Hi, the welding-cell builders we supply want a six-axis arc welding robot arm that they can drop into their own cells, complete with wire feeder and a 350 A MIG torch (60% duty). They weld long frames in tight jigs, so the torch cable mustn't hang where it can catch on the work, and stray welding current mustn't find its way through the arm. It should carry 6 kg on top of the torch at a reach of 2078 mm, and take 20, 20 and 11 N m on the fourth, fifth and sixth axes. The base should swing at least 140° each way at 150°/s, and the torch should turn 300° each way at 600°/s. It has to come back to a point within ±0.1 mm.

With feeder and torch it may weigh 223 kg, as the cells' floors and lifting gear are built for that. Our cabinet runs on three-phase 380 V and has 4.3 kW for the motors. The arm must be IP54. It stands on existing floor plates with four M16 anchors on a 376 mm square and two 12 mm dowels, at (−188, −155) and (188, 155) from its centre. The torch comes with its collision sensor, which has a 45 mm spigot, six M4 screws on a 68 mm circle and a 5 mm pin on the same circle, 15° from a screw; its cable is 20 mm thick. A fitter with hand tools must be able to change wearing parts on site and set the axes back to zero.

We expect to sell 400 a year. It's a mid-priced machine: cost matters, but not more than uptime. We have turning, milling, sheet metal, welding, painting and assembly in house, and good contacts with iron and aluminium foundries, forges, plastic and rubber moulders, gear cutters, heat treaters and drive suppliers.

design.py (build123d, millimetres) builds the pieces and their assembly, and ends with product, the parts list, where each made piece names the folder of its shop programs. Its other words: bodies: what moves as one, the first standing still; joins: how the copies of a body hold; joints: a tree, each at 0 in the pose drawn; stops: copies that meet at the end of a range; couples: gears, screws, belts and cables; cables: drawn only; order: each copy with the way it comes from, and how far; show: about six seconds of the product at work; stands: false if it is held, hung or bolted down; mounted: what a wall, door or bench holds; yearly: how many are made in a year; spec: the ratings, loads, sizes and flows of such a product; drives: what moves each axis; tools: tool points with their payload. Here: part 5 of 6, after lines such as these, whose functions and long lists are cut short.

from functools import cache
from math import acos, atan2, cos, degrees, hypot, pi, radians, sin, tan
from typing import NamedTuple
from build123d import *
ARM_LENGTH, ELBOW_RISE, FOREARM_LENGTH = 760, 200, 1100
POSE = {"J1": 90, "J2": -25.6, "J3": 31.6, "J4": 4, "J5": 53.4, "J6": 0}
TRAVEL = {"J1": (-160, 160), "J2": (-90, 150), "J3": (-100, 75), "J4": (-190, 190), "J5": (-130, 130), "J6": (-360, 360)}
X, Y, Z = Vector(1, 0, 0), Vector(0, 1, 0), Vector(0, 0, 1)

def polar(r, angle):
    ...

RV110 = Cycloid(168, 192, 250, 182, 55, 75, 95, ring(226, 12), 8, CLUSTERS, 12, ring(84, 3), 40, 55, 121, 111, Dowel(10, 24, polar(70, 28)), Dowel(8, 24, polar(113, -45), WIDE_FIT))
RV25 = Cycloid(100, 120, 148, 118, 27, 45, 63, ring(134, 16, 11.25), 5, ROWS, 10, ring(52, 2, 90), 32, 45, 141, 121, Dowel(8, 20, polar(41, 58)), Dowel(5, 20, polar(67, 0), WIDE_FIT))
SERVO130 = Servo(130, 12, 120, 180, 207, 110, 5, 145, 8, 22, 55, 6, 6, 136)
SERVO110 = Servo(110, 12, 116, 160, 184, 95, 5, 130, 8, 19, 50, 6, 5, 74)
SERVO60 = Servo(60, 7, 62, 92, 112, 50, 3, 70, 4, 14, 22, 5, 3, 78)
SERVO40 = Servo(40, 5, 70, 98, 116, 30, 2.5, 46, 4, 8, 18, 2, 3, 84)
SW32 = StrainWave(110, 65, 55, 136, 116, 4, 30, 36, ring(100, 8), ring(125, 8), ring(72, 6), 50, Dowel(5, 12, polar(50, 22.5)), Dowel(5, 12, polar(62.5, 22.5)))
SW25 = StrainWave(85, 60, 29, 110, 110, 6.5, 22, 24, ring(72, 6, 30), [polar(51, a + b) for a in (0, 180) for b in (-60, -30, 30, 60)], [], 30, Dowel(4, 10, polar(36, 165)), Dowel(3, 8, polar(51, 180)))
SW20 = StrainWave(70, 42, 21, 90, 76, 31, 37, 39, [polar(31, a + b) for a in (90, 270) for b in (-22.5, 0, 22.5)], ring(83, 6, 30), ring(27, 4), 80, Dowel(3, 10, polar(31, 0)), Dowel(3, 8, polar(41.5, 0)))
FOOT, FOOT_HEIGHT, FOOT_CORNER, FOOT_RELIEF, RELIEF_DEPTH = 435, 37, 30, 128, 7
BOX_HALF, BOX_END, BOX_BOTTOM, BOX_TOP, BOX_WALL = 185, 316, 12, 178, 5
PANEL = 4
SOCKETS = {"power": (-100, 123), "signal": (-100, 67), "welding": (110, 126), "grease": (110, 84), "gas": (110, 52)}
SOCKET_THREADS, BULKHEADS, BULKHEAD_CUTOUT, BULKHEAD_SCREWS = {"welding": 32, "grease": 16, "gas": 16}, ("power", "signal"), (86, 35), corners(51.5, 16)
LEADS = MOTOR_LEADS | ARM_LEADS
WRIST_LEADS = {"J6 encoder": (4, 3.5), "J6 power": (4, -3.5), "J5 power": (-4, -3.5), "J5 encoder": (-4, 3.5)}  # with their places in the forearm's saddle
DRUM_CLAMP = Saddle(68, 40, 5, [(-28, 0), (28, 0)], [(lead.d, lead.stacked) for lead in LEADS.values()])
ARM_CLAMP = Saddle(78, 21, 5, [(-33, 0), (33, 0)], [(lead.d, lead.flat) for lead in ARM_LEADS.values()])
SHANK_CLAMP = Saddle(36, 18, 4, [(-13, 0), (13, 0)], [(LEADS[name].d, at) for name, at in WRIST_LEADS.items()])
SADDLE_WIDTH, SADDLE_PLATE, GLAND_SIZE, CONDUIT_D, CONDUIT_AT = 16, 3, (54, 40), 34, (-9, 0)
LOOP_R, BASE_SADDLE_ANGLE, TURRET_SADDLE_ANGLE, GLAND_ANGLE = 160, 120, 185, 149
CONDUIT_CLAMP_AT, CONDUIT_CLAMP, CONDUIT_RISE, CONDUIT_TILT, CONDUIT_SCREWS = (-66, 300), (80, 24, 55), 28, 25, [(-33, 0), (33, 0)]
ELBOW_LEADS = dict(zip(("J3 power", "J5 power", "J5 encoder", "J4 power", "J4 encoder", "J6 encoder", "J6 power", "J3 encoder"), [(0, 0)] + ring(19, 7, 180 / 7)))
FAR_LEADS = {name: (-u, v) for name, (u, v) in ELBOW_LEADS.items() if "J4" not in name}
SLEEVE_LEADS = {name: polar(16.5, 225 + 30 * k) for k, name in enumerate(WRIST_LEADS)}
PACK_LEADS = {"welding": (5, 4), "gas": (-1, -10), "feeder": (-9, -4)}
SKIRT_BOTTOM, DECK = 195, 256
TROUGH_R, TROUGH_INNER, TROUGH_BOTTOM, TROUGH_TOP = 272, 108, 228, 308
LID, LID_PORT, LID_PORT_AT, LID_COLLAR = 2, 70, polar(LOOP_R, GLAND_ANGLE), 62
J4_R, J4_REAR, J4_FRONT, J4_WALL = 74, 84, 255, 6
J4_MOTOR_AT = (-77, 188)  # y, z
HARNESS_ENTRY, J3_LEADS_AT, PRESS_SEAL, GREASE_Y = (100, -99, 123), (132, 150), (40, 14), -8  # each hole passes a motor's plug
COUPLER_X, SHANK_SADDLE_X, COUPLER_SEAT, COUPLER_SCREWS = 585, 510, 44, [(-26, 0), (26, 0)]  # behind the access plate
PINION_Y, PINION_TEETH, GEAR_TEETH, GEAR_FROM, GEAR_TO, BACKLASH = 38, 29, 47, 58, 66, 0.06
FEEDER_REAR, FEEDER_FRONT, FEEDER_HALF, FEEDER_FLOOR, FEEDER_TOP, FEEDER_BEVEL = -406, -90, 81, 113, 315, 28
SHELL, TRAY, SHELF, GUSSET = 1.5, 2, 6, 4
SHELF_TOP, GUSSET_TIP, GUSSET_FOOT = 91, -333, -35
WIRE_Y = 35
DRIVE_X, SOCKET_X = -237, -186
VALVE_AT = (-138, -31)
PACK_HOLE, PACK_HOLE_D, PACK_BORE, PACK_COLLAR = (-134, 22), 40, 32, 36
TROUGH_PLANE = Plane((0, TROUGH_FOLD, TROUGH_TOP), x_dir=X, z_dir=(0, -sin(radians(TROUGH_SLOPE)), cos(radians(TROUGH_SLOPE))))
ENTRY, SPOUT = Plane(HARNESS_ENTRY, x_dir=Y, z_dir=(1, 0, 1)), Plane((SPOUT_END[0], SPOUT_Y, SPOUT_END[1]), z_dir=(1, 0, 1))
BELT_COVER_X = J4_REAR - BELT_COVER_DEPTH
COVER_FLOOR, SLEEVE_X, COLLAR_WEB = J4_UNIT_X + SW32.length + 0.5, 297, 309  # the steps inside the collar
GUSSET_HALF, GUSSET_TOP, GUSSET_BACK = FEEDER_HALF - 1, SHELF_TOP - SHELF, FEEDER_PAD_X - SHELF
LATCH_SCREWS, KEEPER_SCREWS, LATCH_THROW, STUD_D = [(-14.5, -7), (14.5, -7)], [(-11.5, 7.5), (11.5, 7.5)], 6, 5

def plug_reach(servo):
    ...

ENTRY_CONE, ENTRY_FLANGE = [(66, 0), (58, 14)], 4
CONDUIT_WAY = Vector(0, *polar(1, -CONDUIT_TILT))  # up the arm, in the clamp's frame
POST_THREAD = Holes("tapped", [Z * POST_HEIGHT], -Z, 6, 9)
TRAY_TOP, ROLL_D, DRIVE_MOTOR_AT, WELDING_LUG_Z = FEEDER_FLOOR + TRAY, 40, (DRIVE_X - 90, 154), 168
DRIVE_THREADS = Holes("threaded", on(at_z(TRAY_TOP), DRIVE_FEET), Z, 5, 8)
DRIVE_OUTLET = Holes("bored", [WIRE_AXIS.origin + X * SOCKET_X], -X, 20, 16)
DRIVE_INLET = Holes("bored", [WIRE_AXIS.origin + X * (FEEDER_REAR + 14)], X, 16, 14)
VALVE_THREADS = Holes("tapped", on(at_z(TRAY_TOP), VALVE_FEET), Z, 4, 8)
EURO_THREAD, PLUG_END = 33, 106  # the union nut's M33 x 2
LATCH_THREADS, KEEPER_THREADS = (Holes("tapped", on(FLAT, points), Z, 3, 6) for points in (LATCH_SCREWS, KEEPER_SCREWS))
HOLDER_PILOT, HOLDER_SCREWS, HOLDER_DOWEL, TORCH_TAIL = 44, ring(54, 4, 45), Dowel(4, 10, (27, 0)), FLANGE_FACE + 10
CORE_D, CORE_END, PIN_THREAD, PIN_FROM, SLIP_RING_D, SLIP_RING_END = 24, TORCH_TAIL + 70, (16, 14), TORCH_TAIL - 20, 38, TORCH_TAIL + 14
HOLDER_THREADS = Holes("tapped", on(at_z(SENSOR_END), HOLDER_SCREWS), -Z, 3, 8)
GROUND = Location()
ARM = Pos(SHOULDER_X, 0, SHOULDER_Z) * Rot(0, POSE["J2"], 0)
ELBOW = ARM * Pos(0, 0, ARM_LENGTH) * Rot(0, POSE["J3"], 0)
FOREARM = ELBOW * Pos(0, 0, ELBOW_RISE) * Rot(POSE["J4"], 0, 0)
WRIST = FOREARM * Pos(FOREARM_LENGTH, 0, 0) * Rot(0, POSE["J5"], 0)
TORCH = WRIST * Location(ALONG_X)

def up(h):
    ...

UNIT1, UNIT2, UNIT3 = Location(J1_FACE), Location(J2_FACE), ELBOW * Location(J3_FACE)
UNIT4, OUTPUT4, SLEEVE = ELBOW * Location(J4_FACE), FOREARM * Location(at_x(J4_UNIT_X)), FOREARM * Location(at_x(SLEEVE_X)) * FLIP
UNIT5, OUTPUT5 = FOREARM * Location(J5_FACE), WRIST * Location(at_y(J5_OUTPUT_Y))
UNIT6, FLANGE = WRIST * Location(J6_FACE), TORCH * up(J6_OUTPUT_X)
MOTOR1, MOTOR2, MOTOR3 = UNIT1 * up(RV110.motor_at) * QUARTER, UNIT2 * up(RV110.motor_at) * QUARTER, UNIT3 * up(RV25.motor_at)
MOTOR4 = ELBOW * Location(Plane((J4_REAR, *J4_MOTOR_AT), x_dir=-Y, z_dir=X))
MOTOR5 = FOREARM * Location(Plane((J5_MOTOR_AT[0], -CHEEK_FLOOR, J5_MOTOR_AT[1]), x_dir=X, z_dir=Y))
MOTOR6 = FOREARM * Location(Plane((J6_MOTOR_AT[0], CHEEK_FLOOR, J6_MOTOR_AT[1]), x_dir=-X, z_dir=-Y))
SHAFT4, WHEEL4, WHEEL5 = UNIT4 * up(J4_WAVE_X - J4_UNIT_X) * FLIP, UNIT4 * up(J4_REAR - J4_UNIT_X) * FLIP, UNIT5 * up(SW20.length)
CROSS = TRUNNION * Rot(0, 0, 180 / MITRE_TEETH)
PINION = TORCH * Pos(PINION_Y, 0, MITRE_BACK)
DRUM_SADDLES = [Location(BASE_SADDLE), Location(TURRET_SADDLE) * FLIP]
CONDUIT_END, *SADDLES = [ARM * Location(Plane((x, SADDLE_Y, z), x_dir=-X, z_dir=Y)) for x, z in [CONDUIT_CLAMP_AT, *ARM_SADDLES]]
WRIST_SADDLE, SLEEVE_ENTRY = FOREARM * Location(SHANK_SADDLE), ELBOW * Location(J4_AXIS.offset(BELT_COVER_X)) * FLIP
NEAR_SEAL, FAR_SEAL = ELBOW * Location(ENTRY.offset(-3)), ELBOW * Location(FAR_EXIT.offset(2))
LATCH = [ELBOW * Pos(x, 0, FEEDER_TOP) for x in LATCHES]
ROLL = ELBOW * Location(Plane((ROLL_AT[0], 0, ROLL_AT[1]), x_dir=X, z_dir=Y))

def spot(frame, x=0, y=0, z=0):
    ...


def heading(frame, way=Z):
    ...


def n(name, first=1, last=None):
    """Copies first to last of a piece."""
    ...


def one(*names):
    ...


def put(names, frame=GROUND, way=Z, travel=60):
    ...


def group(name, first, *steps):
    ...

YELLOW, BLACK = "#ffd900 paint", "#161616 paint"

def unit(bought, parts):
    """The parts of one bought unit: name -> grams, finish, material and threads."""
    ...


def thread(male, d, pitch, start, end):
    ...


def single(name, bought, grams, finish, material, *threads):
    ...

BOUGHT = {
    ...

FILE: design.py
    **single("Power socket", "keyed bulkhead connector size 16B, IP65, 40 poles and earth, 500 V 16 A", 210, "grey paint", "aluminium"),
    **single("Signal socket", "keyed bulkhead connector size 16B, IP65, 72 poles, 250 V 10 A", 200, "grey paint", "aluminium"),
    **single("Welding socket", "insulated welding panel plug 50-70, 400 A", 190, "black plastic", "PA6-GF30", thread(True, SOCKET_THREADS["welding"], 1.5, Z * 0, Z * -14)),
    **single("Gas inlet", "bulkhead gas coupling M16", 45, "zinc steel", "brass", thread(True, SOCKET_THREADS["gas"], 1.5, Z * 0, Z * -14)),
    **single("Grease outlet", "bulkhead grease coupling M16 with cap", 45, "zinc steel", "brass", thread(True, SOCKET_THREADS["grease"], 1.5, Z * 0, Z * -14)),
    **single("Grease hose fitting", "straight hose fitting M10 for 8 tube", 16, "zinc steel", "brass", thread(True, 10, 1.5, Z * 0, Z * -8)),
    **single("Lead coupler", "keyed coupler IP67 with flanged socket, latched plug and a gland for each cable, power and signal in separate chambers, 24 poles, 250 V 5 A", 40, "grey plastic", "PBT-GF30"),
    **single("Earth terminal", "toothed ring terminal M6 for 2.5 mm2", 0.8, "zinc steel", "copper"),
    **single("Large sealing washer", "bonded sealing washer M6", 0.5, "zinc steel", "steel"), **single("J3 sealing washer", "bonded sealing washer M5", 0.4, "zinc steel", "steel"),
    **single("Socket nut", "lock nut M32x1.5", 22, "zinc steel", "brass", thread(False, 32, 1.5, Z * 0, Z * 6)), **single("Gas inlet nut", "lock nut M16x1.5", 9, "zinc steel", "brass", thread(False, 16, 1.5, Z * 0, Z * 6)),
    **single("Grease outlet nut", "lock nut M16x1.5", 9, "zinc steel", "brass", thread(False, 16, 1.5, Z * 0, Z * 6)),
    **{key: value for name, bought, grams in (("Base", "15 cables, with chain bracket", (38, 24)), ("Arm", "11 cables", (22, 28)), ("Shank", "4 cables", (9, 12))) for key, value in unit(
        f"slit block clamp with pressure plate for {bought}", {f"{name} saddle": (grams[0], "black rubber", "rubber EPDM"), f"{name} saddle plate": (grams[1], "stainless steel", "stainless steel")}).items()},
    **unit("two-shell clamp at 25 degrees for a conduit 34 and a cable 16", {"Conduit clamp": (45, "black plastic", "PA6-GF30"), "Conduit clamp cap": (40, "black plastic", "PA6-GF30")}),
    **unit("cone cable entry IP66 with strain relief, slit insert for 5 cables", {"Entry frame": (30, "black plastic", "PA6-GF30"), "Entry insert": (32, "black rubber", "rubber EPDM")}),
    **single("Harness clip", "worm-drive hose clip 50-70", 22, "stainless steel", "stainless steel"), **single("Pack clip", "worm-drive hose clip 25-40", 17, "stainless steel", "stainless steel"),
    **{key: value for name, bought, grams in (
        ("Lid grommet", "split multi-cable grommet with clamping neck, 70 hole, 2 sheet", 45), ("Deck gland", "split multi-cable sealing insert 54 x 40", 20),
        ("Shelf grommet", "split multi-cable grommet with clamping neck, 40 hole, 6 plate", 28), ("Tray grommet", "split cable grommet, 40 hole, 2 sheet", 7),
        ("Harness seal", "slit press seal IP67 with strain relief, 40 hole, 8 cables", 40), ("Far lead seal", "slit press seal IP67 with strain relief, 40 hole, 6 cables", 41),
        ("Spout plug", "blanking plug 40", 14), ("Floor plug", "blanking plug 8", 0.6), ("Gauge plug", "blanking plug 5", 0.2))
       for key, value in single(name, bought, grams, "black rubber", "rubber EPDM").items()},
    **single("Battery pack", "encoder battery 3.6 V, two ER14505 primary cells with blocking diodes in a holder", 55, "#35508c plastic", "ABS"),
    **unit("wire drive on an insulating foot, with 24 V 60 W gear motor and encoder", {
        "Wire drive": (2600, "dark grey paint", "aluminium", DRIVE_THREADS.threads() + [t for h, pitch in ((DRIVE_OUTLET, 1.5), (DRIVE_INLET, 1.5)) for t in thread(False, h.d, pitch, h.spots[0], h.spots[0] + h.way * h.depth)]),
        "Feed roll": (280, "steel", "steel")}),
    **unit("gas solenoid valve 24 V 6 W with quick coupling", {"Gas valve": (190, "#b9b4a4 paint", "brass", VALVE_THREADS.threads()), "Gas coupling": (25, "#d01010 plastic", "brass")}),
    **single("Torch socket", "Euro central connector 400 A", 160, "brass", "brass", thread(True, 20, 1.5, Z * 0, Z * -14) + thread(True, EURO_THREAD, 2, Z * 24, Z * 8)),
    **single("Torch plug", "Euro central plug 400 A of the torch cable, with union nut", 220, "dark grey plastic", "PA6-GF30", thread(False, EURO_THREAD, 2, Z * 12, Z * 24)),
    **single("Cable pin", "sheathed power pin M16x1 of the torch cable, 400 A, with two signal contacts", 60, "black rubber", "brass", thread(True, PIN_THREAD[0], 1, Z * TORCH_TAIL, Z * (TORCH_TAIL + PIN_THREAD[1]))),
    **single("Outlet bezel", "insulating flange for a Euro central connector", 14, "black plastic", "PA6-GF30"),

    **single("Feeder post", "stand-off insulator 22 high, M6 male and female, 600 V", 22, "grey plastic", "bakelite", thread(True, 6, 1, Z * 0, Z * -SHELF) + POST_THREAD.threads()),
    **single("Wire inlet", "wire conduit quick connector M16 with insulating bush", 60, "copper", "brass", thread(True, 16, 1.5, Z * 0, Z * -26)),
    **single("Door stud", "shoulder screw M4 with shoulder 5 x 1.9", 1.5, "zinc steel", "steel", thread(True, 4, 0.7, Z * 0, Z * -5)),
    **unit("slide latch with detent and keeper", {
        "Case latch": (14, "black plastic", "PA6-GF30", LATCH_THREADS.threads()), "Latch bolt": (3, "black plastic", "PA6-GF30"), "Latch keeper": (3, "black plastic", "PA6-GF30", KEEPER_THREADS.threads())}),
    **single("Collision sensor", "hollow collision sensor 24 V with normally closed contact and keyed inner socket", 650, "#8c8c8c paint", "aluminium", HOLDER_THREADS.threads()),
    **unit("air-cooled robot MIG torch 350 A with bent neck and endless swivel, with a two-pole slip ring and plug-in lead for the collision sensor", {
        "Torch slip ring": (30, "black plastic", "PA6-GF30"), "Swivel core": (170, "copper", "copper", thread(False, PIN_THREAD[0], 1, Z * TORCH_TAIL, Z * (TORCH_TAIL + PIN_THREAD[1] + 2))),
        "Torch holder": (220, "black plastic", "PA6-GF30"), "Torch body": (480, "copper", "copper"), "Neck nut": (45, "#262626 plastic", "PA6-GF30"),
        "Torch neck": (480, BLACK, "copper"), "Nozzle": (70, "#c4c4c0 paint", "copper"), "Contact tip": (35, "copper", "copper")}),
}


def motor(name, k=1):
    return [f"{name} motor {part}-{k}" for part in ("stator", "brake", "encoder", "rotor")]


def wave(name):
    return one(f"{name} flexspline", f"{name} circular spline", f"{name} wave generator")


def saddle(name, k=1):
    return [f"{name} saddle-{k}", f"{name} saddle plate-{k}"]


def bearing(name, k=1):
    return [f"{name} bearing inner-{k}", f"{name} bearing outer-{k}"]


BODIES = {
    "base": one("Base"),
    "turret": one("Turret", "Trough lid", "Deck gland", "Lid grommet", "Harness clip", "Cable hood", "Hood plate") + n("Large reducer case", 1, 2) + n("Large case dowel", 1, 2) + n("Motor flange", 1, 2) + n("Motor flange screw", 1, 8)
    + n("Large O-ring", 1, 4) + n("Large input seal", 1, 2) + n("Large case screw", 1, 24) + saddle("Base", 2) + n("Saddle screw", 3, 4)
    + motor("Large", 1)[:3] + motor("Large", 2)[:3] + n("Motor screw", 1, 8) + n("Lid screw", 1, 7) + n("Hood screw", 1, 2) + n("Hood plate screw", 1, 4) + n("Grease plug", 1, 4),
    "J1 rotor": one("Large motor rotor", "Large input gear", "Large sealing washer", "Large draw screw"),
    "J2 rotor": n("Large motor rotor", 2) + n("Large input gear", 2) + n("Large sealing washer", 2) + n("Large draw screw", 2),
    "lower arm": one("Lower arm", "J3 reducer carrier", "J3 carrier dowel", "Buffer") + n("Large reducer carrier", 2) + n("Large carrier dowel", 2) + n("Large carrier screw", 13, 24) + n("J3 carrier screw", 1, 6) + n("Grease plug", 5, 6)
    + saddle("Arm", 1) + saddle("Arm", 2) + n("Arm saddle screw", 1, 4) + one("Conduit clamp", "Conduit clamp cap") + n("Conduit clamp screw", 1, 2),
    "elbow": one("Elbow housing", "J3 reducer case", "J3 case dowel", "J3 O-ring", "J3 input seal", "J4 circular spline", "J4 reducer seal", "J4 dowel", "J4 bearing outer", "Shaft guard", "J4 motor plate", "J4 belt", "Belt cover", "Dome cover",
                 "Harness seal", "Far lead seal", "Entry frame", "Entry insert", "Spout plug", "Shelf grommet", "Pack clip", "Tray grommet",
                 "Bracket plate", "Feeder shelf", "Feeder tray", "Wire drive", "Gas valve", "Gas coupling", "Far feeder shell", "Torch socket", "Torch plug", "Outlet bezel", "Wire inlet")
    + motor("J3")[:3] + motor("J4")[:3] + n("J3 case screw", 1, 16) + n("Motor screw", 9, 12) + n("Grease plug", 7) + n("Buffer", 2) + n("J4 case screw", 1, 8) + n("J4 motor screw", 1, 4) + n("J4 plate screw", 1, 2) + n("J4 plate washer", 1, 2)
    + n("J4 case washer", 1, 8) + n("Entry screw", 1, 2) + n("Belt cover screw", 1, 5) + n("Dome screw", 1, 6) + n("Feeder gusset", 1, 2) + n("Bracket screw", 1, 4) + n("Feeder post", 1, 4) + n("Post screw", 1, 4) + n("Drive screw", 1, 4)
    + n("Valve screw", 1, 2) + n("Shell screw", 1, 2) + n("Door stud", 1, 2) + n("Clinch nut", 1, 4) + n("Latch keeper", 1, 2) + n("Latch screw", 5, 8) + n("Bezel screw", 1, 4),
    "door": one("Near feeder shell") + n("Case latch", 1, 2) + n("Latch screw", 1, 4),
    "rear bolt": n("Latch bolt", 1),
    "front bolt": n("Latch bolt", 2),
    "J3 rotor": one("J3 motor rotor", "J3 input gear", "J3 sealing washer", "J3 draw screw"),
    "J4 input": one("J4 wave generator", "J4 shaft", "J4 bearing inner", "J4 shaft pulley") + n("J4 shaft screw", 1, 6) + n("Set screw", 1, 2),
    "J4 rotor": one("J4 motor rotor", "J4 motor pulley", "Small pulley washer", "Pulley screw"),
    "forearm": one("Forearm", "J4 flexspline", "Guide sleeve", "Access plate", "Lead coupler", "Near cheek cover", "Far cheek cover", "J5 belt", "J6 belt", "J5 flexspline", "Wrist case dowel", "J5 bearing outer")
    + n("J4 output screw", 1, 8) + n("J4 dowel", 2) + n("J4 reducer seal", 2) + n("Sleeve screw", 1, 4) + n("Coupler screw", 1, 2) + saddle("Shank") + n("Shank saddle screw", 1, 2) + n("Gauge plug", 1, 3)
    + n("Access plate screw", 1, 4) + n("Cheek screw", 1, 20) + motor("Wrist", 1)[:3] + motor("Wrist", 2)[:3] + n("Wrist motor plate", 1, 2) + n("Wrist motor screw", 1, 8) + n("Wrist plate screw", 1, 6) + n("Wrist plate washer", 1, 6) + n("Wrist reducer screw", 1, 6),
    "J5 input": one("J5 wave generator", "J5 pulley") + n("J5 pulley screw", 1, 4),
    "J5 rotor": one("Wrist motor rotor", "Small pulley") + n("Small pulley washer", 2) + n("Pulley screw", 2),
    "J6 rotor": n("Wrist motor rotor", 2) + n("Small pulley", 3) + n("Small pulley washer", 4) + n("Pulley screw", 3),
    "wrist": one("Wrist body", "Bearing keeper", "Keeper sleeve", "J5 circular spline", "J5 output dowel", "Trunnion", "Trunnion O-ring", "Cross seal", "J5 bearing inner", "J6 flexspline", "J6 bearing outer", "Tube seal", "Wrist cover", "Flange seal")
    + n("Wrist plug", 1, 4) + n("Wrist case dowel", 2) + n("J5 output screw", 1, 6) + n("J5 output washer", 1, 6) + n("Trunnion screw", 1, 4) + n("Cross bearing outer", 1, 2) + n("Pinion bearing outer", 1, 2) + n("J6 case screw", 1, 8) + n("Wrist cover screw", 1, 4),
    "cross shaft": one("Cross shaft", "Mitre gear", "Mitre shim", "Mitre washer", "Mitre screw") + n("Cross bearing inner", 1, 2) + n("Key", 1, 2) + n("Small pulley", 2) + n("Small pulley washer", 3) + n("Pulley screw", 4),
    "pinion": one("Pinion shaft", "Bearing spacer") + n("Pinion bearing inner", 1, 2) + n("Key", 3) + n("Mitre gear", 2) + n("Mitre shim", 2) + n("Mitre washer", 2) + n("Mitre screw", 2),
    "J6 input": one("J6 wave generator", "J6 gear", "J6 bearing inner"),
    "flange": one("Tool flange", "J6 circular spline", "Tool dowel", "Wrist tube", "Wrist liner", "Collision sensor", "Torch holder", "Torch slip ring", "Torch body", "Neck nut", "Torch neck", "Nozzle", "Contact tip")
    + n("Flange screw", 1, 6) + n("Flange dowel", 1, 2) + n("Sensor screw", 1, 6) + n("Holder screw", 1, 4),
    "swivel": one("Swivel core", "Cable pin"),
    "feed roll": one("Feed roll"),
}


def hinge(name, on_body, moves, frame, way=Z):
    limits = {"range": [round(v - POSE[name], 1) for v in TRAVEL[name]]} if name in TRAVEL else {}
    return {"name": name, "type": "hinge", "on": on_body, "moves": moves, "at": spot(frame), "axis": heading(frame, way), **limits}


def slide(name, on_body, moves, frame, way, travel, **more):
    return {"name": name, "type": "slide", "on": on_body, "moves": moves, "at": spot(frame), "axis": heading(frame, way), "range": [0, travel], **more}


BOLTS = ("rear bolt", "front bolt")
JOINTS = [
    hinge("J1", "base", "turret", UNIT1), hinge("J2", "turret", "lower arm", UNIT2), hinge("J3", "lower arm", "elbow", UNIT3),
    hinge("J4", "elbow", "forearm", UNIT4), hinge("J5", "forearm", "wrist", WRIST, Y), hinge("J6", "wrist", "flange", FLANGE),
    hinge("J1 rotor", "turret", "J1 rotor", MOTOR1), hinge("J2 rotor", "turret", "J2 rotor", MOTOR2), hinge("J3 rotor", "elbow", "J3 rotor", MOTOR3),
    hinge("J4 input", "elbow", "J4 input", UNIT4), hinge("J4 rotor", "elbow", "J4 rotor", MOTOR4),
    hinge("J5 input", "forearm", "J5 input", UNIT5, -Z), hinge("J5 rotor", "forearm", "J5 rotor", MOTOR5),
    hinge("J6 input", "wrist", "J6 input", UNIT6, -Z), hinge("pinion", "wrist", "pinion", PINION), hinge("cross shaft", "wrist", "cross shaft", CROSS), hinge("J6 rotor", "forearm", "J6 rotor", MOTOR6, -Z),
    hinge("wire feed", "elbow", "feed roll", ROLL), hinge("swivel", "flange", "swivel", TORCH * up(TORCH_TAIL)),
    slide("door", "elbow", "door", LATCH[0], Z, FEEDER_TOP - FEEDER_FLOOR, comes_out=True, holds_by="hand", after={bolt: LATCH_THROW for bolt in BOLTS}),
    *[slide(bolt, "door", bolt, place, -Y, LATCH_THROW, holds_by=n("Latch bolt", k) + n("Case latch", k)) for k, (bolt, place) in enumerate(zip(BOLTS, LATCH), 1)],
]
STOPS = [{"joint": "door", "at": 0, "between": one("Near feeder shell", "Door stud")}]
STOPS += [{"joint": bolt, "at": at, "between": n("Latch bolt", k) + n("Case latch", k)} for k, bolt in enumerate(BOLTS, 1) for at in (0, LATCH_THROW)]
# A strain wave unit whose flexspline stands still gives its ratio + 1; one whose circular spline stands still gives its ratio, and reverses
COUPLES = [
    {"follows": "J1 rotor", "drive": "J1", "ratio": -RV110.ratio, "between": ["Large input gear-1", "Large reducer carrier-1"], "unit": True},
    {"follows": "J2 rotor", "drive": "J2", "ratio": RV110.ratio, "between": ["Large input gear-2", "Large reducer carrier-2"], "unit": True},
    {"follows": "J3 rotor", "drive": "J3", "ratio": -RV25.ratio, "between": ["J3 input gear-1", "J3 reducer carrier-1"], "unit": True},
    *[{"follows": f"{axis} input", "drive": axis, "ratio": sw.ratio + 1, "between": [f"{axis} wave generator-1", f"{axis} circular spline-1"], "unit": True} for axis, sw in (("J5", SW20), ("J6", SW25))],
    {"follows": "J4 input", "drive": "J4", "ratio": -SW32.ratio, "between": ["J4 wave generator-1", "J4 flexspline-1"], "unit": True},
    {"follows": "J4 rotor", "drive": "J4 input", "between": ["J4 motor pulley-1", "J4 shaft pulley-1"], "belt": "J4 belt-1"},
    {"follows": "J5 rotor", "drive": "J5 input", "between": ["Small pulley-1", "J5 pulley-1"], "belt": "J5 belt-1"},
    {"follows": "pinion", "drive": "J6 input", "ratio": -GEAR_TEETH / PINION_TEETH, "between": ["Pinion shaft-1", "J6 gear-1"]},
    {"follows": "cross shaft", "drive": "pinion", "ratio": -1, "between": ["Mitre gear-1", "Mitre gear-2"]},
    # The cross shaft lies on J5, so this motor also turns with J5, which the controller allows for; that share is left out of the couple
    {"follows": "J6 rotor", "drive": "cross shaft", "between": ["Small pulley-3", "Small pulley-2"], "belt": "J6 belt-1"},
]
# Rated torque: motor x ratio x efficiency (0.8 cycloidal, 0.7 strain wave, 0.65 with gears), and no more than the reducer's own rating.
# Ratios 111, 111, 121, 100, 77.9 and 50.2: at top speed the motors make 3110, 2740, 3230, 5500, 5840 and 5860 rpm, and no gear turns faster than its motor.
# The controller limits the ranges. J1 meets its stop pin 7 degrees beyond, and J2 and J3 their buffers 3 degrees behind the rear limit.
# J1's drive is limited to its rated torque until the elbow's web has been tested at 2100 N m.
DRIVES = [
    {"joint": "J1", "by": motor("Large", 1)[::3], "rated": 840, "peak": 840, "speed": 168, "brake": True},
    {"joint": "J2", "by": motor("Large", 2)[::3], "rated": 840, "peak": 2100, "speed": 148, "brake": True},
    {"joint": "J3", "by": motor("J3")[::3], "rated": 245, "peak": 612, "speed": 160, "brake": True},
    {"joint": "J4", "by": motor("J4")[::3], "rated": 43, "peak": 92, "speed": 330, "brake": True},
    {"joint": "J5", "by": motor("Wrist", 1)[::3], "rated": 26, "peak": 74, "speed": 450, "brake": True},
    {"joint": "J6", "by": motor("Wrist", 2)[::3], "rated": 15, "peak": 45, "speed": 700, "brake": True, "with": "J5"},
    {"joint": "wire feed", "by": one("Wire drive", "Feed roll"), "rated": 3, "peak": 6, "speed": 1050},
]
JOINS = [[a, b, "press"] for a, b in [
    *[(copy, "Connector plate-1") for copy in n("Standoff", 1, 4)], *[(f"Large input seal-{k}", f"Motor flange-{k}") for k in (1, 2)], ("J3 input seal-1", "Elbow housing-1"),
    ("J4 bearing inner-1", "J4 shaft-1"), ("J5 bearing inner-1", "Trunnion-1"), ("J6 bearing inner-1", "J6 wave generator-1"), ("J6 gear-1", "J6 wave generator-1"),
    *[pair for k in (1, 2) for pair in ((f"Cross bearing inner-{k}", "Cross shaft-1"), (f"Pinion bearing inner-{k}", "Pinion shaft-1"))],
    ("Drum seal-1", "Base-1"), ("Tube seal-1", "Wrist body-1"), ("Flange seal-1", "Wrist cover-1"), ("Wrist tube-1", "Tool flange-1"), ("Cross seal-1", "Trunnion-1"), ("Stop sleeve-1", "Stop pin-1"),
    ("Large carrier dowel-1", "Base-1"), ("Large carrier dowel-2", "Lower arm-1"), *[(copy, "Turret-1") for copy in n("Large case dowel", 1, 2)], ("J3 carrier dowel-1", "Lower arm-1"), ("J3 case dowel-1", "Elbow housing-1"),
    ("J4 dowel-1", "Elbow housing-1"), ("J4 dowel-2", "Forearm-1"), ("Wrist case dowel-1", "Forearm-1"), ("Wrist case dowel-2", "Wrist body-1"), ("J5 output dowel-1", "Wrist body-1"),
    ("Flange dowel-1", "Tool flange-1"), ("Tool dowel-1", "Tool flange-1"), ("Flange dowel-2", "Torch holder-1"),
    *[(copy, "Feeder tray-1") for copy in n("Clinch nut", 1, 4)], *[(copy, "Base-1") for copy in n("Floor plug", 1, 4)], ("Deck gland-1", "Turret-1"), ("Lid grommet-1", "Trough lid-1"),
    ("Harness seal-1", "Elbow housing-1"), ("Far lead seal-1", "Elbow housing-1"), ("Spout plug-1", "Dome cover-1"), *[(copy, "Forearm-1") for copy in n("Gauge plug", 1, 3)]]]
JOINS += [["Harness clip-1", "Lid grommet-1", "clamp"], ["Pack clip-1", "Shelf grommet-1", "clamp"]]
# No bearing is pressed on both rings: the outer rings slide in, and retaining compound keeps these from creeping
JOINS += [[a, b, "glue"] for a, b in [("Shaft guard-1", "Elbow housing-1"), ("J4 bearing outer-1", "Shaft guard-1"), ("J5 bearing outer-1", "Forearm-1"), ("J6 bearing outer-1", "Wrist body-1")]]
# MAG fillet welds of the feeder's bracket
JOINS += [["Bracket plate-1", "Feeder shelf-1", "weld"]] + [[gusset, plate, "weld"] for gusset in n("Feeder gusset", 1, 2) for plate in one("Bracket plate", "Feeder shelf")]


def cycloid_steps(name, k, frame, motor_name, case_screws, motor_screws):
    """A cycloidal reducer enters its housing from one side, and its seal and motor from the other.

    The input gear is screwed to the motor on the bench, and passes the seal with it when the motor is changed; here it comes with its reducer."""
    parts = [f"{name} reducer case-{k}", f"{name} reducer carrier-{k}", f"{name} input gear-{k}"]
    return [group(f"{name} reducer {k}", parts, put(n(f"{name} O-ring", k), frame, Z, 140)), put(n(f"{name} case dowel", k), frame, -Z, 60), put([f"@{name} reducer {k}"], frame, -Z, 160), put(case_screws, frame, -Z, 100),
            put(n(f"{name} input seal", k), frame, Z, 80), put(motor(motor_name, k), frame, Z, 70), put(motor_screws, frame, Z, 220),
            put(n(f"{name} sealing washer", k), frame, -Z, 30), put(n(f"{name} draw screw", k), frame, -Z, 120)]


def flange_steps(k, frame):
    return [group(f"motor flange {k}", n("Motor flange", k), put(n("Large O-ring", k + 2), frame, -Z, 20), put(n("Grease plug", 2 * k - 1, 2 * k), frame, Z, 20)),
            put([f"@motor flange {k}"], frame, -Z, 160), put(n("Motor flange screw", 4 * k - 3, 4 * k), frame, Z, 60)]


def plated_motor(name, k, frame, plate, screws, pulley):
    """A small motor is screwed to its plate on the bench, and takes its pulley."""
    return group(f"{name} motor {k}", motor(name, k), put([plate], frame, -Z, 40), put(screws, frame, Z, 130), put([pulley], frame, -Z, 30))


def belt_steps(belt, frame, way, washers, screws):
    """A belt slides on from the side, and the washers that are its outer flanges follow."""
    return [put(names, frame, way, 20) for names in (one(belt), washers, screws)]


ORDER = [
    {"put": one("Base")}, put(n("Floor plug", 1, 4) + one("Large carrier dowel"), travel=180), put(saddle("Base"), travel=180), put(n("Saddle screw", 1, 2), travel=170),
    put(one("Earth terminal", "Grease hose fitting"), way=Y), put(one("Earth screw"), way=Y), put(one("Drum seal"), travel=20),
    group("turret", one("Turret"),
          *flange_steps(1, UNIT1), *cycloid_steps("Large", 1, UNIT1, "Large", n("Large case screw", 1, 12), n("Motor screw", 1, 4)),
          *flange_steps(2, UNIT2), *cycloid_steps("Large", 2, UNIT2, "Large", n("Large case screw", 13, 24), n("Motor screw", 5, 8)),
          put(saddle("Base", 2), way=-Z), put(n("Saddle screw", 3, 4), way=-Z), put(one("Deck gland"), travel=70)),
    put(["@turret"], travel=120), put(n("Large carrier screw", 1, 12), way=-Z, travel=180),
    group("stop", one("Stop pin"), put(one("Stop sleeve"), travel=70)), put(["@stop"], travel=140), put(one("Stop screw"), way=Y, travel=40),
    put(one("Connector box"), way=Y), put(n("Box screw", 1, 4), way=Y, travel=80),
    group("connector plate", one("Connector plate"), put(n("Standoff", 1, 4), way=Y, travel=20), put(one("Battery board"), way=-Y, travel=30), put(n("Board screw", 1, 4), way=-Y, travel=30),
          put(one("Power socket", "Signal socket", "Welding socket", "Gas inlet", "Grease outlet"), way=Y, travel=40), put(n("Socket screw", 1, 8), way=Y, travel=40),
          put(one("Socket nut", "Gas inlet nut", "Grease outlet nut"), way=-Y, travel=40)),
    put(["@connector plate"], way=Y), put(n("Connector plate screw", 1, 6), way=Y, travel=20),
    group("battery", one("Battery cover"), put(one("Battery gasket", "Battery pack"), way=-Y, travel=30), put(n("Battery screw", 1, 2), way=-Y, travel=30)), put(["@battery"], way=Y, travel=30), put(n("Battery cover screw", 1, 4), way=Y, travel=20),
    group("lid", one("Trough lid"), put(one("Lid grommet"), travel=20), put(one("Harness clip"), travel=20)), {"put": ["@lid"], "path": [[0, 0, 6], [-200, 0, 0]]}, put(n("Lid screw", 1, 5), travel=20), put(n("Lid screw", 6, 7), way=TROUGH_PLANE.z_dir, travel=20),
    put(one("Cable hood"), way=-Y, travel=100), put(n("Hood screw", 1, 2), way=-Y, travel=100), put(one("Hood plate"), way=-Y, travel=20), put(n("Hood plate screw", 1, 4), way=-Y, travel=20),
    group("lower arm", one("Lower arm"), put(n("Large carrier dowel", 2) + one("J3 carrier dowel", "Buffer"), way=Y, travel=40), put(saddle("Arm", 1), way=Y, travel=40), put(saddle("Arm", 2), way=Y, travel=40),
          put(one("Conduit clamp", "Conduit clamp cap"), way=Y, travel=40), put(n("Arm saddle screw", 1, 4) + n("Conduit clamp screw", 1, 2), way=Y)),
    put(["@lower arm"], way=-Y, travel=120), put(n("Large carrier screw", 13, 24) + n("Grease plug", 5), way=-Y, travel=80),
    group("elbow", one("Elbow housing"), *cycloid_steps("J3", 1, UNIT3, "J3", n("J3 case screw", 1, 16), n("Motor screw", 9, 12)), put(n("Grease plug", 7), ELBOW, -X, 40), put(n("Buffer", 2), ELBOW, -Y, 20),
          put(one("Shaft guard"), ELBOW, -X, 160), put(one("J4 dowel"), ELBOW, X, 15), put(one("Harness seal"), NEAR_SEAL, -Z, 24), put(one("Far lead seal"), FAR_SEAL, -Z, 24)),
    put(["@elbow"], way=Y, travel=120), put(n("J3 carrier screw", 1, 6) + n("Grease plug", 6), way=-Y, travel=80),
    # The mitre shims are chosen for 0.03 to 0.05 of backlash
    group("wrist", one("Wrist body"), put(one("Tube seal") + n("Wrist case dowel", 2), TORCH, Z, 50), put(one("J5 output dowel"), WRIST, -Y, 30),
          put(n("Wrist plug", 1), WRIST, Z, 20), put(n("Wrist plug", 2, 3), WRIST, -Z, 20), put(n("Wrist plug", 4), WRIST, -X, 20),
          group("pinion", one("Pinion shaft"), put(bearing("Pinion", 2), PINION, -Z, 60), put(one("Bearing spacer", "Keeper sleeve"), PINION, -Z, 50), put(bearing("Pinion", 1), PINION, -Z, 30), put(n("Mitre shim", 2), PINION, -Z, 20),
                put(n("Key", 3), PINION, X, 10), put(n("Mitre gear", 2), PINION, -Z, 20), put(n("Mitre washer", 2), PINION, -Z, 10), put(n("Mitre screw", 2), PINION, -Z, 15)), put(["@pinion"], TORCH, Z, 90), put(one("Bearing keeper"), WRIST, Z, 50),
          group("J6 reducer", wave("J6"), put(one("J6 gear"), TORCH, -Z, 20), put(bearing("J6"), TORCH, -Z, 15)), put(["@J6 reducer"], TORCH, Z, 40), put(n("J6 case screw", 1, 8), TORCH, Z, 30),
          group("wrist cover", one("Wrist cover"), put(one("Flange seal"), TORCH, Z, 15)), put(["@wrist cover"], TORCH, Z, 20), put(n("Wrist cover screw", 1, 4), TORCH, Z, 20),
          group("flange", one("Tool flange"), put(one("Wrist tube", "Flange dowel"), TORCH, -Z, 30), put(one("Tool dowel"), TORCH, Z, 15)), put(["@flange"], TORCH, Z, 60), put(n("Flange screw", 1, 6), TORCH, Z, 30)),
    # The wrist is screwed to the J5 reducer first, and the trunnion, centred by its bearing, is screwed tight last
    group("forearm", one("Forearm"), put(one("Lead coupler"), FOREARM, -Y, 120), put(n("Coupler screw", 1, 2), FOREARM, -Y, 120), put(one("Wrist case dowel"), FOREARM, -Y, 25),
          put(saddle("Shank"), FOREARM, -Y, 120), put(n("Shank saddle screw", 1, 2), FOREARM, -Y, 120), put(["@wrist"], FOREARM, X, 180),
          put(wave("J5"), FOREARM, -Y, 60), put(n("Wrist reducer screw", 1, 6), FOREARM, -Y, 60), put(n("J5 output washer", 1, 6), FOREARM, Y, 30), put(n("J5 output screw", 1, 6), FOREARM, Y, 30),
          put(n("Gauge plug", 1, 3) + one("Trunnion O-ring"), FOREARM, Y, 35), put(one("J5 pulley"), FOREARM, -Y, 20), put(n("J5 pulley screw", 1, 4), FOREARM, -Y, 25),
          group("trunnion", one("Trunnion"), put(bearing("J5"), CROSS, -Z, 20), put(one("Cross seal"), CROSS, Z, 20), group("cross shaft", one("Cross shaft"), put(bearing("Cross", 1), CROSS, -Z, 25)), put(["@cross shaft"], CROSS, -Z, 45),
                put(bearing("Cross", 2), CROSS, Z, 25), put(one("Mitre shim"), CROSS, -Z, 20), put(n("Key", 1, 2), CROSS, X, 10),
                put(one("Mitre gear"), CROSS, -Z, 20), put(one("Mitre washer"), CROSS, -Z, 10), put(one("Mitre screw"), CROSS, -Z, 15)), put(["@trunnion"], FOREARM, Y, 50), put(n("Trunnion screw", 1, 4), FOREARM, Y, 30),
          put(n("Small pulley", 2), FOREARM, Y, 20),
          plated_motor("Wrist", 1, MOTOR5, "Wrist motor plate-1", n("Wrist motor screw", 1, 4), "Small pulley-1"), put(["@Wrist motor 1"], FOREARM, -Y, 150), put(n("Wrist plate washer", 1, 3), FOREARM, -Y, 30), put(n("Wrist plate screw", 1, 3), FOREARM, -Y, 30),
          plated_motor("Wrist", 2, MOTOR6, "Wrist motor plate-2", n("Wrist motor screw", 5, 8), "Small pulley-3"), put(["@Wrist motor 2"], FOREARM, Y, 150), put(n("Wrist plate washer", 4, 6), FOREARM, Y, 30), put(n("Wrist plate screw", 4, 6), FOREARM, Y, 30),
          *belt_steps("J5 belt", FOREARM, -Y, n("Small pulley washer", 2), n("Pulley screw", 2)), *belt_steps("J6 belt", FOREARM, Y, n("Small pulley washer", 3, 4), n("Pulley screw", 3, 4)),
          put(one("Guide sleeve") + n("J4 dowel", 2), FOREARM, -X, 60), put(n("Sleeve screw", 1, 4), FOREARM, -X, 50), put(wave("J4") + n("J4 reducer seal", 1, 2), FOREARM, -X, 250), put(n("J4 output screw", 1, 8), FOREARM, -X, 50),
          put(one("J4 shaft"), FOREARM, -X, 210), put(n("J4 shaft screw", 1, 6), FOREARM, -X, 190), put(bearing("J4"), FOREARM, -X, 50)),
    put(["@forearm"], FOREARM, X, 220), put(n("J4 case washer", 1, 8), ELBOW, -X, 190), put(n("J4 case screw", 1, 8), ELBOW, -X, 190),
    put(one("J4 shaft pulley"), ELBOW, -X, 40), put(n("Set screw", 1), WHEEL4, X, 15), put(n("Set screw", 2), WHEEL4, Y, 15),
    plated_motor("J4", 1, MOTOR4, "J4 motor plate-1", n("J4 motor screw", 1, 4), "J4 motor pulley-1"), put(["@J4 motor 1"], ELBOW, -X, 140), put(n("J4 plate washer", 1, 2), ELBOW, -X, 40), put(n("J4 plate screw", 1, 2), ELBOW, -X, 40),
    *belt_steps("J4 belt", ELBOW, -X, one("Small pulley washer"), one("Pulley screw")),
    # To change the J4 belt, the torch cable and the wrist's leads are unplugged and the cover is taken off; sleeve and feeder stay
    put(one("Belt cover"), ELBOW, -X, 50), put(n("Belt cover screw", 1, 5), ELBOW, -X, 50), put(one("Entry frame", "Entry insert"), ELBOW, -X, 20), put(n("Entry screw", 1, 2), ELBOW, -X, 20),
    group("dome", one("Dome cover"), put(one("Spout plug"), ELBOW, -SPOUT.z_dir, 20)), put(["@dome"], ELBOW, -Y, 40), put(n("Dome screw", 1, 6), ELBOW, -Y, 70),
    put(one("Near cheek cover", "Access plate"), FOREARM, -Y, 30), put(n("Cheek screw", 1, 10) + n("Access plate screw", 1, 4), FOREARM, -Y, 30), put(one("Far cheek cover"), FOREARM, Y, 30), put(n("Cheek screw", 11, 20), FOREARM, Y, 30),
    group("bracket", one("Bracket plate"), put(n("Feeder gusset", 1, 2), ELBOW, -X, 20), put(one("Feeder shelf"), ELBOW, Z, 20)), put(["@bracket"], ELBOW, -X, 60), put(n("Bracket screw", 1, 4), ELBOW, -X, 40),
    put(one("Shelf grommet"), ELBOW, -Z, 20), put(one("Pack clip"), ELBOW, -Z, 20), put(n("Feeder post", 1, 4), ELBOW, Z, 30),
    group("tray", one("Feeder tray"), put(n("Clinch nut", 1, 2), ELBOW, Y, 10), put(n("Clinch nut", 3, 4), ELBOW, -Y, 10), put(n("Door stud", 1, 2), ELBOW, -Y, 15), put(one("Tray grommet"), ELBOW, Z, 20),
          put(one("Wire drive", "Feed roll"), ELBOW, Z, 40), put(one("Gas valve", "Gas coupling"), ELBOW, Z, 150), put(n("Drive screw", 1, 4) + n("Valve screw", 1, 2), ELBOW, -Z, 20), put(one("Torch socket"), ELBOW, X, 40)),
    put(["@tray"], ELBOW, Z, 60), put(n("Post screw", 1, 4), ELBOW, Z, 60),
    group("far shell", one("Far feeder shell"), put(n("Latch keeper", 1, 2), ELBOW, Z, 20), put(n("Latch screw", 5, 8), ELBOW, -Z, 20), put(one("Outlet bezel"), ELBOW, X, 20), put(n("Bezel screw", 1, 4), ELBOW, X, 20)),
    put(["@far shell"], ELBOW, Y, 120), put(n("Shell screw", 1, 2), ELBOW, Y, 15), put(one("Torch plug"), ELBOW, X, 100), put(one("Wire inlet"), ELBOW, -X, 40),
    group("door", one("Near feeder shell"), put(n("Case latch", 1) + n("Latch bolt", 1), ELBOW, Z, 20), put(n("Case latch", 2) + n("Latch bolt", 2), ELBOW, Z, 20), put(n("Latch screw", 1, 4), ELBOW, -Z, 20)),
    {**put(["@door"], ELBOW, Z, 220), "aside": {copy: heading(ELBOW, Y * -LATCH_THROW) for copy in n("Latch bolt", 1, 2)}},
    put(one("Wrist liner"), TORCH, Z, 70), put(one("Collision sensor"), TORCH, Z, 20), put(n("Sensor screw", 1, 6), TORCH, Z, 110),
    group("torch", one("Torch holder", "Torch slip ring", "Swivel core", "Torch body", "Neck nut", "Torch neck", "Nozzle", "Contact tip"), put(one("Cable pin"), TORCH, -Z, 25), put(n("Flange dowel", 2), TORCH, -Z, 15)),
    put(["@torch"], TORCH, Z, 100), put(n("Holder screw", 1, 4), TORCH, Z, 70),
]

# Supply rails, all from the cabinet or the welding source, where they are fused, through the sockets on the connector plate:
#   motor power  six servo drives, power socket (18 poles): J1 and J2 400 V 5 A (15 A peak, 4 x 1.5 mm2), J3 230 V 4.5 A (13 A, 4 x 1 mm2), J4 to J6 230 V 1.6 A (5 A, 4 x 0.5 mm2)
#   earth        power socket: the fourth core of each motor's cable, and a 2.5 mm2 wire to the earth screw in the base
#   brakes       24 V from each drive's brake output, power socket (12 poles): 0.9 A (J1, J2), 0.7 A (J3), 0.3 A (J4 to J6), one pair in that motor's power cable
#   encoders     5 V 0.15 A and RS-485 from each drive, signal socket: one shielded cable each; with the cabinet off, 3.6 V from the cells through the battery board and its 100 mA fuse
#   feeder       24 V 3 A for the wire drive, its encoder and 24 V 0.25 A for the gas valve, from the welder's interface, signal socket: the feeder cable
#   sensor       24 V contact of the collision sensor to the safety board, signal socket: in the feeder cable, on to the torch socket, then in the torch cable, and through the torch's slip ring and its lead
#   welding      350 A at 60% duty, 100 V open circuit, welding socket: 70 mm2 lead, which runs apart from the others, to the wire drive, then the torch cable; the return runs from the work to the source
# The leads of J5 and J6 part at the coupler in the forearm, which also takes their twist off the motors' plugs.
# Gas runs from its inlet through a hose to the valve, and from the valve's coupling into the torch cable. The wire comes from a drum on the floor to the wire inlet.
# The stop buttons on cabinet and pendant and the sensor's contact open both channels of the safety board, which has the drives slow the arm, and then cuts them and drops the brakes.
# The sleeving of the harness at J3 and the plugs on the motors' leads are left out
FRAMES = {"base": GROUND, "turret": GROUND, "lower arm": ARM, "elbow": ELBOW, "forearm": FOREARM, "wrist": WRIST, "flange": TORCH, "swivel": TORCH}


def way_points(body, *points, frame=None, rows=None, along=None):
    """Points on a body. rows: the way in which a bundle's rows lie there; without it they are carried along untwisted. along: the cable's heading, where a clamp or plug sets it."""
    frame = FRAMES[body] if frame is None else frame
    return [(body, Vector(*spot(frame, *p)), *[None if way is None else Vector(*heading(frame, way)) for way in (rows, along)]) for p in points]


def round_j1(body, *points, turning=0):
    """Points (radius, angle, height) in the drum. turning: 1 or -1 where the cable lies level on the circle."""
    return [way_points(body, (*polar(r, angle), z), rows=Vector(*polar(1, angle)), along=Vector(*polar(turning, angle + 90)) if turning else None)[0] for r, angle, z in points]


def tangents(run):
    steps = [(b[1] - a[1]).normalized() for a, b in zip(run, run[1:])]
    return [(a + b).normalized() if p[3] is None else p[3] for p, a, b in zip(run, steps[:1] + steps, steps + steps[-1:])]


def lane(run, u, v):
    """The way of one cable in a bundle: u along the rows and v across them. The bundle twists evenly between two points whose rows are set."""
    ways, rows, fixed = tangents(run), [], 0
    square = lambda way, along: (way - along * way.dot(along)).normalized()
    for k, (p, along) in enumerate(zip(run, ways)):
        rows.append(square(rows[-1] if k else X if p[2] is None else p[2], along))
        if k and p[2] is not None:
            twist = degrees(atan2(rows[k].cross(p[2]).dot(along), rows[k].dot(p[2])))
            rows[fixed:] = [rows[j].rotate(Axis((0, 0, 0), ways[j]), twist * (j - fixed) / (k - fixed)) for j in range(fixed, k + 1)]
            fixed = k
    return [(p[0], p[1] + across * u + along.cross(across) * v, None, p[3]) for p, along, across in zip(run, ways, rows)]


def cable(d, finish, *runs):
    points = [p for run in runs for p in run]
    return {"d": d, "finish": finish, "through": [[p[0], [round(c, 1) for c in p[1]], [round(c, 3) for c in way]] for p, way in zip(points, tangents(points))]}


def through(body, frame, saddle):
    """Both faces of a saddle."""
    return way_points(body, *[(0, side * SADDLE_WIDTH / 2, saddle.height / 2) for side in (-1, 1)], frame=frame, rows=X, along=Y)


INSERT_BACK, FITTING_BACK = BOX_END + PANEL - 16, BOX_END + PANEL - 26
LOWER_RUN, UPPER_RUN, LOOP_TURNS_AT = FOOT_HEIGHT + DRUM_CLAMP.height / 2, SKIRT_BOTTOM - DRUM_CLAMP.height / 2, 256
# Service loops lie in the free half of the drum, so that the connector plate comes 180 off its box with everything connected. The turret's saddle and its screws pass 7 or more above them
SERVICE_LOOP = (way_points("base", (-66, 232, 100), (-42, 182, 103), rows=-X) + way_points("base", (4, 145, 108), (57, 117, 119))
                + round_j1("base", (119, 37, 126), turning=-1) + round_j1("base", (125, 23, 117), (142, 18, 91), (161, 25, 66))
                + round_j1("base", (168, 36, LOWER_RUN), (163, 64, LOWER_RUN), (LOOP_R, 90, LOWER_RUN), turning=1))

# J1: from the base's saddle along the floor, back in a U that rolls half as far as the turret turns (131 to 291 degrees), and to the saddle under the turret
J1_LOOP = (through("base", DRUM_SADDLES[0], DRUM_CLAMP) + round_j1("base", *[(LOOP_R, angle, LOWER_RUN) for angle in (157, 190, 223, LOOP_TURNS_AT)], turning=1)
           + round_j1("base", *[(LOOP_R, LOOP_TURNS_AT + degrees(u / LOOP_R), (LOWER_RUN + UPPER_RUN) / 2 + v) for u, v in (polar((UPPER_RUN - LOWER_RUN) / 2, a) for a in (-45, 0))])
           + round_j1("turret", *[(LOOP_R, LOOP_TURNS_AT + degrees(u / LOOP_R), (LOWER_RUN + UPPER_RUN) / 2 + v) for u, v in [polar((UPPER_RUN - LOWER_RUN) / 2, 45)]])
           + round_j1("turret", *[(LOOP_R, angle, UPPER_RUN) for angle in (LOOP_TURNS_AT, 222)], turning=-1) + through("turret", DRUM_SADDLES[1], DRUM_CLAMP))
OUTWARD = Vector(*polar(1, GLAND_ANGLE))
THROUGH_THE_DECK = round_j1("turret", (LOOP_R, 157, 195)) + way_points("turret", (*LID_PORT_AT, DECK - 9), (*LID_PORT_AT, DECK + 3), rows=OUTWARD, along=Z)
THROUGH_THE_LID = way_points("turret", (*LID_PORT_AT, TROUGH_TOP - 3), (*LID_PORT_AT, TROUGH_TOP + 22), rows=OUTWARD, along=Z)
# J2: a corrugated conduit of 1000, clamped at both ends, with the welding lead strapped to it. It stands up over the J2 motor, never nearer than 35 to the buffer, and bends at about R 100 at the least
J2_LOOP = (way_points("turret", (-127, 97, 404), (-99, 132, 466), (-57, 174, 514), (-4, 213, 552), (60, 238, 585), (129, 240, 618))
           + way_points("lower arm", (42, 212, 108), (96, 153, 122), (103, 76, 144), (66, 14, 163), (6, -26, 182), (-44, -53, 222))
           + way_points("lower arm", *[Z * CONDUIT_RISE + CONDUIT_WAY * side * (CONDUIT_CLAMP[1] / 2 + 6) for side in (-1, 1)], frame=CONDUIT_END, rows=X, along=CONDUIT_WAY))
UP_THE_ARM = [p for frame in SADDLES for p in through("lower arm", frame, ARM_CLAMP)]
# J3: the motors' leads lie round the reducer in a loop of 600, which leaves 80 of slack at +75, and the welding pack hangs in one of 620. Both are clamped at each end
TO_THE_ELBOW = (way_points("elbow", (-20, -104, -116), (-80, -102, -94), (-138, -100, -66), (-171, -100, -12), (-153, -100, 50), (-95, -100, 84), (-28, -100, 91), (40, -99, 92), rows=Y)
                + way_points("elbow", Z * -5, Z * (PRESS_SEAL[1] + 2), frame=NEAR_SEAL, rows=X, along=Z))
UNDER_THE_GUARD = way_points("elbow", (131, -91, 142), (149, -62, 138), (131, -9, 145), (133, 24, 147)) + way_points("elbow", Z * (PRESS_SEAL[1] + 2), Z * -5, frame=FAR_SEAL, rows=-X, along=-Z)
TO_THE_FEEDER = (way_points("elbow", (-41, -104, -129), (-109, -108, -126), (-175, -106, -144), (-229, -78, -161), (-251, -20, -153), (-228, 30, -114), (-185, 42, -61), (-149, 32, -3))
                 + way_points("elbow", *[(*PACK_HOLE, z) for z in (GUSSET_TOP - 22, SHELF_TOP + 3, TRAY_TOP - 1)], rows=X, along=Z))
POWER, SIGNAL, HOSE = "black rubber", "#2a2a2a plastic", "black plastic"


def from_fitting(name, *points):
    x, z = SOCKETS[name]
    return way_points("base", (x, FITTING_BACK, z), along=-Y) + way_points("base", *points)


def from_socket(name):
    u, v = LEADS[name].stacked
    if name == "welding":
        return (from_fitting(name, (80, 219, 128), (76, 173, 127), (112, 115, 124)) + round_j1("base", (147, 20, 126), (115, -11, 128), (130, -26, 114), (156, -29, 87), (176, -22, 59))
                + round_j1("base", (184, -9, 47), (184, 22, 47), (183, 51, 49), turning=1) + lane(SERVICE_LOOP, u, v)[-1:])
    if name == "gas":
        return from_fitting(name, (76, 228, 66), (53, 172, 100), (75, 125, 127)) + lane(SERVICE_LOOP, u, v)[4:]
    x, z = SOCKETS["power" if "power" in name else "signal"]
    return way_points("base", (x - 1.2 * u - 10, INSERT_BACK, z + 0.7 * v), along=-Y) + lane(SERVICE_LOOP, u, v)


def to_the_lid(name):
    return from_socket(name) + lane(J1_LOOP + THROUGH_THE_DECK, *LEADS[name].stacked) + lane(THROUGH_THE_LID, *LEADS[name].bunched)


def up_the_arm(name):
    return to_the_lid(name) + lane(THROUGH_THE_LID + J2_LOOP, *LEADS[name].bunched)[2:] + lane(UP_THE_ARM, *LEADS[name].flat)


def to_large(frame, power, *between):
    z, y = (SERVO130.plug_at, plug_reach(SERVO130)) if power else (SERVO130.brake + 6.5, 67)
    return way_points("turret", *between) + way_points("turret", (0, y, z), frame=frame, along=-Y)


def into_elbow(name):
    """The thinner leads lie round the J3 motor's power cable. Those of J4 stay in the motor's box."""
    run = TO_THE_ELBOW + UNDER_THE_GUARD * (name in FAR_LEADS)
    in_seal, bunched = (lane(run, *[share * c for c in ELBOW_LEADS[name]]) for share in (1, 0.78))
    return [loose if p[3] is None else held for p, held, loose in zip(run, in_seal, bunched)]


def to_j3(k):
    out = way_points("elbow", (112 + 3 * k, 112 + 3 * k, 144 - 4 * k), (30, 112 + 4 * k, 108), (-62, 96 + 4 * k, 60))
    between, end = ([(-86, 45, 76), (-72, 112, 75), (-27, 134, SERVO110.plug_at)], (0, plug_reach(SERVO110), SERVO110.plug_at)) if k < 0 else ([(-84, 10, 110), (-62, 62, 150), (-20, 84, 166)], (0, 59, SERVO110.brake + 6.5))
    return out + way_points("elbow", *between, frame=MOTOR3) + way_points("elbow", end, frame=MOTOR3, along=-Y)


def to_j4(k):
    return way_points("elbow", (134, -103 - 3 * k, 144 - 3 * k)) + way_points("elbow", (J4_REAR + SERVO60.plug_at, J4_MOTOR_AT[0] - 3 * k, J4_MOTOR_AT[1] - plug_reach(SERVO60) - 1), along=(X + Y + Z).normalized())


def at_coupler(k, side):
    return way_points("forearm", (COUPLER_X + 20 * side, COUPLER_SEAT - 12, 6.3 * k), along=X)


def to_coupler(name, k):
    """Round the belt cover and through the sleeve. Between the entry and the shank's saddle J4 winds it round the torch cable, which takes 4 of the 15 that it has to spare."""
    (u, v), (across, rise) = SLEEVE_LEADS[name], WRIST_LEADS[name]
    out = way_points("elbow", (113, 109 + 4 * k, 160 + 3 * k), (62, 105 + 4 * k, 167 + 3 * k), (14 + 5 * k, 66, 172), (2 + 6 * k, 28 + u, 176))
    return (out + way_points("elbow", *[(BELT_COVER_X - depth, u, ELBOW_RISE + v) for depth in (ENTRY_CONE[1][1], 0)], along=X) + way_points("forearm", (COLLAR_WEB + 4, u, v), along=X)
            + way_points("forearm", (385, 4 + 1.2 * u, v - 24), (452, 26 + 0.6 * u, 6.3 * k - 22)) + lane(through("forearm", WRIST_SADDLE, SHANK_CLAMP), across, rise) + at_coupler(k, -1))


def from_coupler(k, frame, side):
    x, y, z = spot(FOREARM.inverse() * frame, 3 * side, plug_reach(SERVO40), SERVO40.plug_at)
    return at_coupler(k, 1) + way_points("forearm", (720, 24, 6 + 5 * k), (x - 36, y + 4 * side, z - 16)) + way_points("forearm", (x, y, z - 1), along=(X + Z).normalized())


def lead(name, *runs):
    return cable(LEADS[name].d, HOSE if name == "gas" else SIGNAL if "encoder" in name or name == "feeder" else POWER, *runs)


def to_feeder(name):
    return up_the_arm(name) + lane(TO_THE_FEEDER, *PACK_LEADS[name])


DRIVE_PLUG = Vector(DRIVE_MOTOR_AT[0] + 33, -30, DRIVE_MOTOR_AT[1])
WRIST_PLUGS_AT = dict(zip(WRIST_LEADS, [(-1.5, MOTOR6, -1), (-0.5, MOTOR6, 1), (0.5, MOTOR5, 1), (1.5, MOTOR5, -1)]))  # place on the coupler, motor, and side of its plug
CABLES = [
    lead("J1 power", to_the_lid("J1 power"), to_large(MOTOR1, True, (-172, 61, 374), (-169, 24, 401), (-148, 5, 406))),
    lead("J1 encoder", to_the_lid("J1 encoder"), to_large(MOTOR1, False, (-138, 48, 395), (-124, 14, 436), (-94, 0, 448))),
    lead("J2 power", to_the_lid("J2 power"), to_large(MOTOR2, True, (-112, 124, 384), (-50, 144, 448), (14, 138, 518))),
    lead("J2 encoder", to_the_lid("J2 encoder"), to_large(MOTOR2, False, (-96, 122, 378), (-26, 164, 446), (60, 186, 520))),
    *[lead(name, up_the_arm(name), into_elbow(name), end) for name, end in (("J3 power", to_j3(-1)), ("J3 encoder", to_j3(1)), ("J4 power", to_j4(-1)), ("J4 encoder", to_j4(1)))],
    *[lead(name, up_the_arm(name), into_elbow(name), to_coupler(name, k)) for name, (k, _, _) in WRIST_PLUGS_AT.items()],
    *[lead(name, from_coupler(*places)) for name, places in WRIST_PLUGS_AT.items()],
    lead("welding", to_feeder("welding"), way_points("elbow", (-145, 30, 152)), way_points("elbow", (SOCKET_X, WIRE_Y, WELDING_LUG_Z), along=-X)),
    lead("gas", to_feeder("gas"), way_points("elbow", (-147, 12, 141), (-170, 16, 150), *[(u - 204, v + VALVE_AT[1] + 29, 138 + v / 5) for u, v in (polar(29, a) for a in range(90, 271, 45))]),
         way_points("elbow", (VALVE_AT[0] - 20, VALVE_AT[1], TRAY_TOP + 16), along=X)),
    lead("feeder", to_feeder("feeder"), way_points("elbow", (-165, 12, 164), (-225, -22, 162)), way_points("elbow", DRIVE_PLUG, along=-X)),
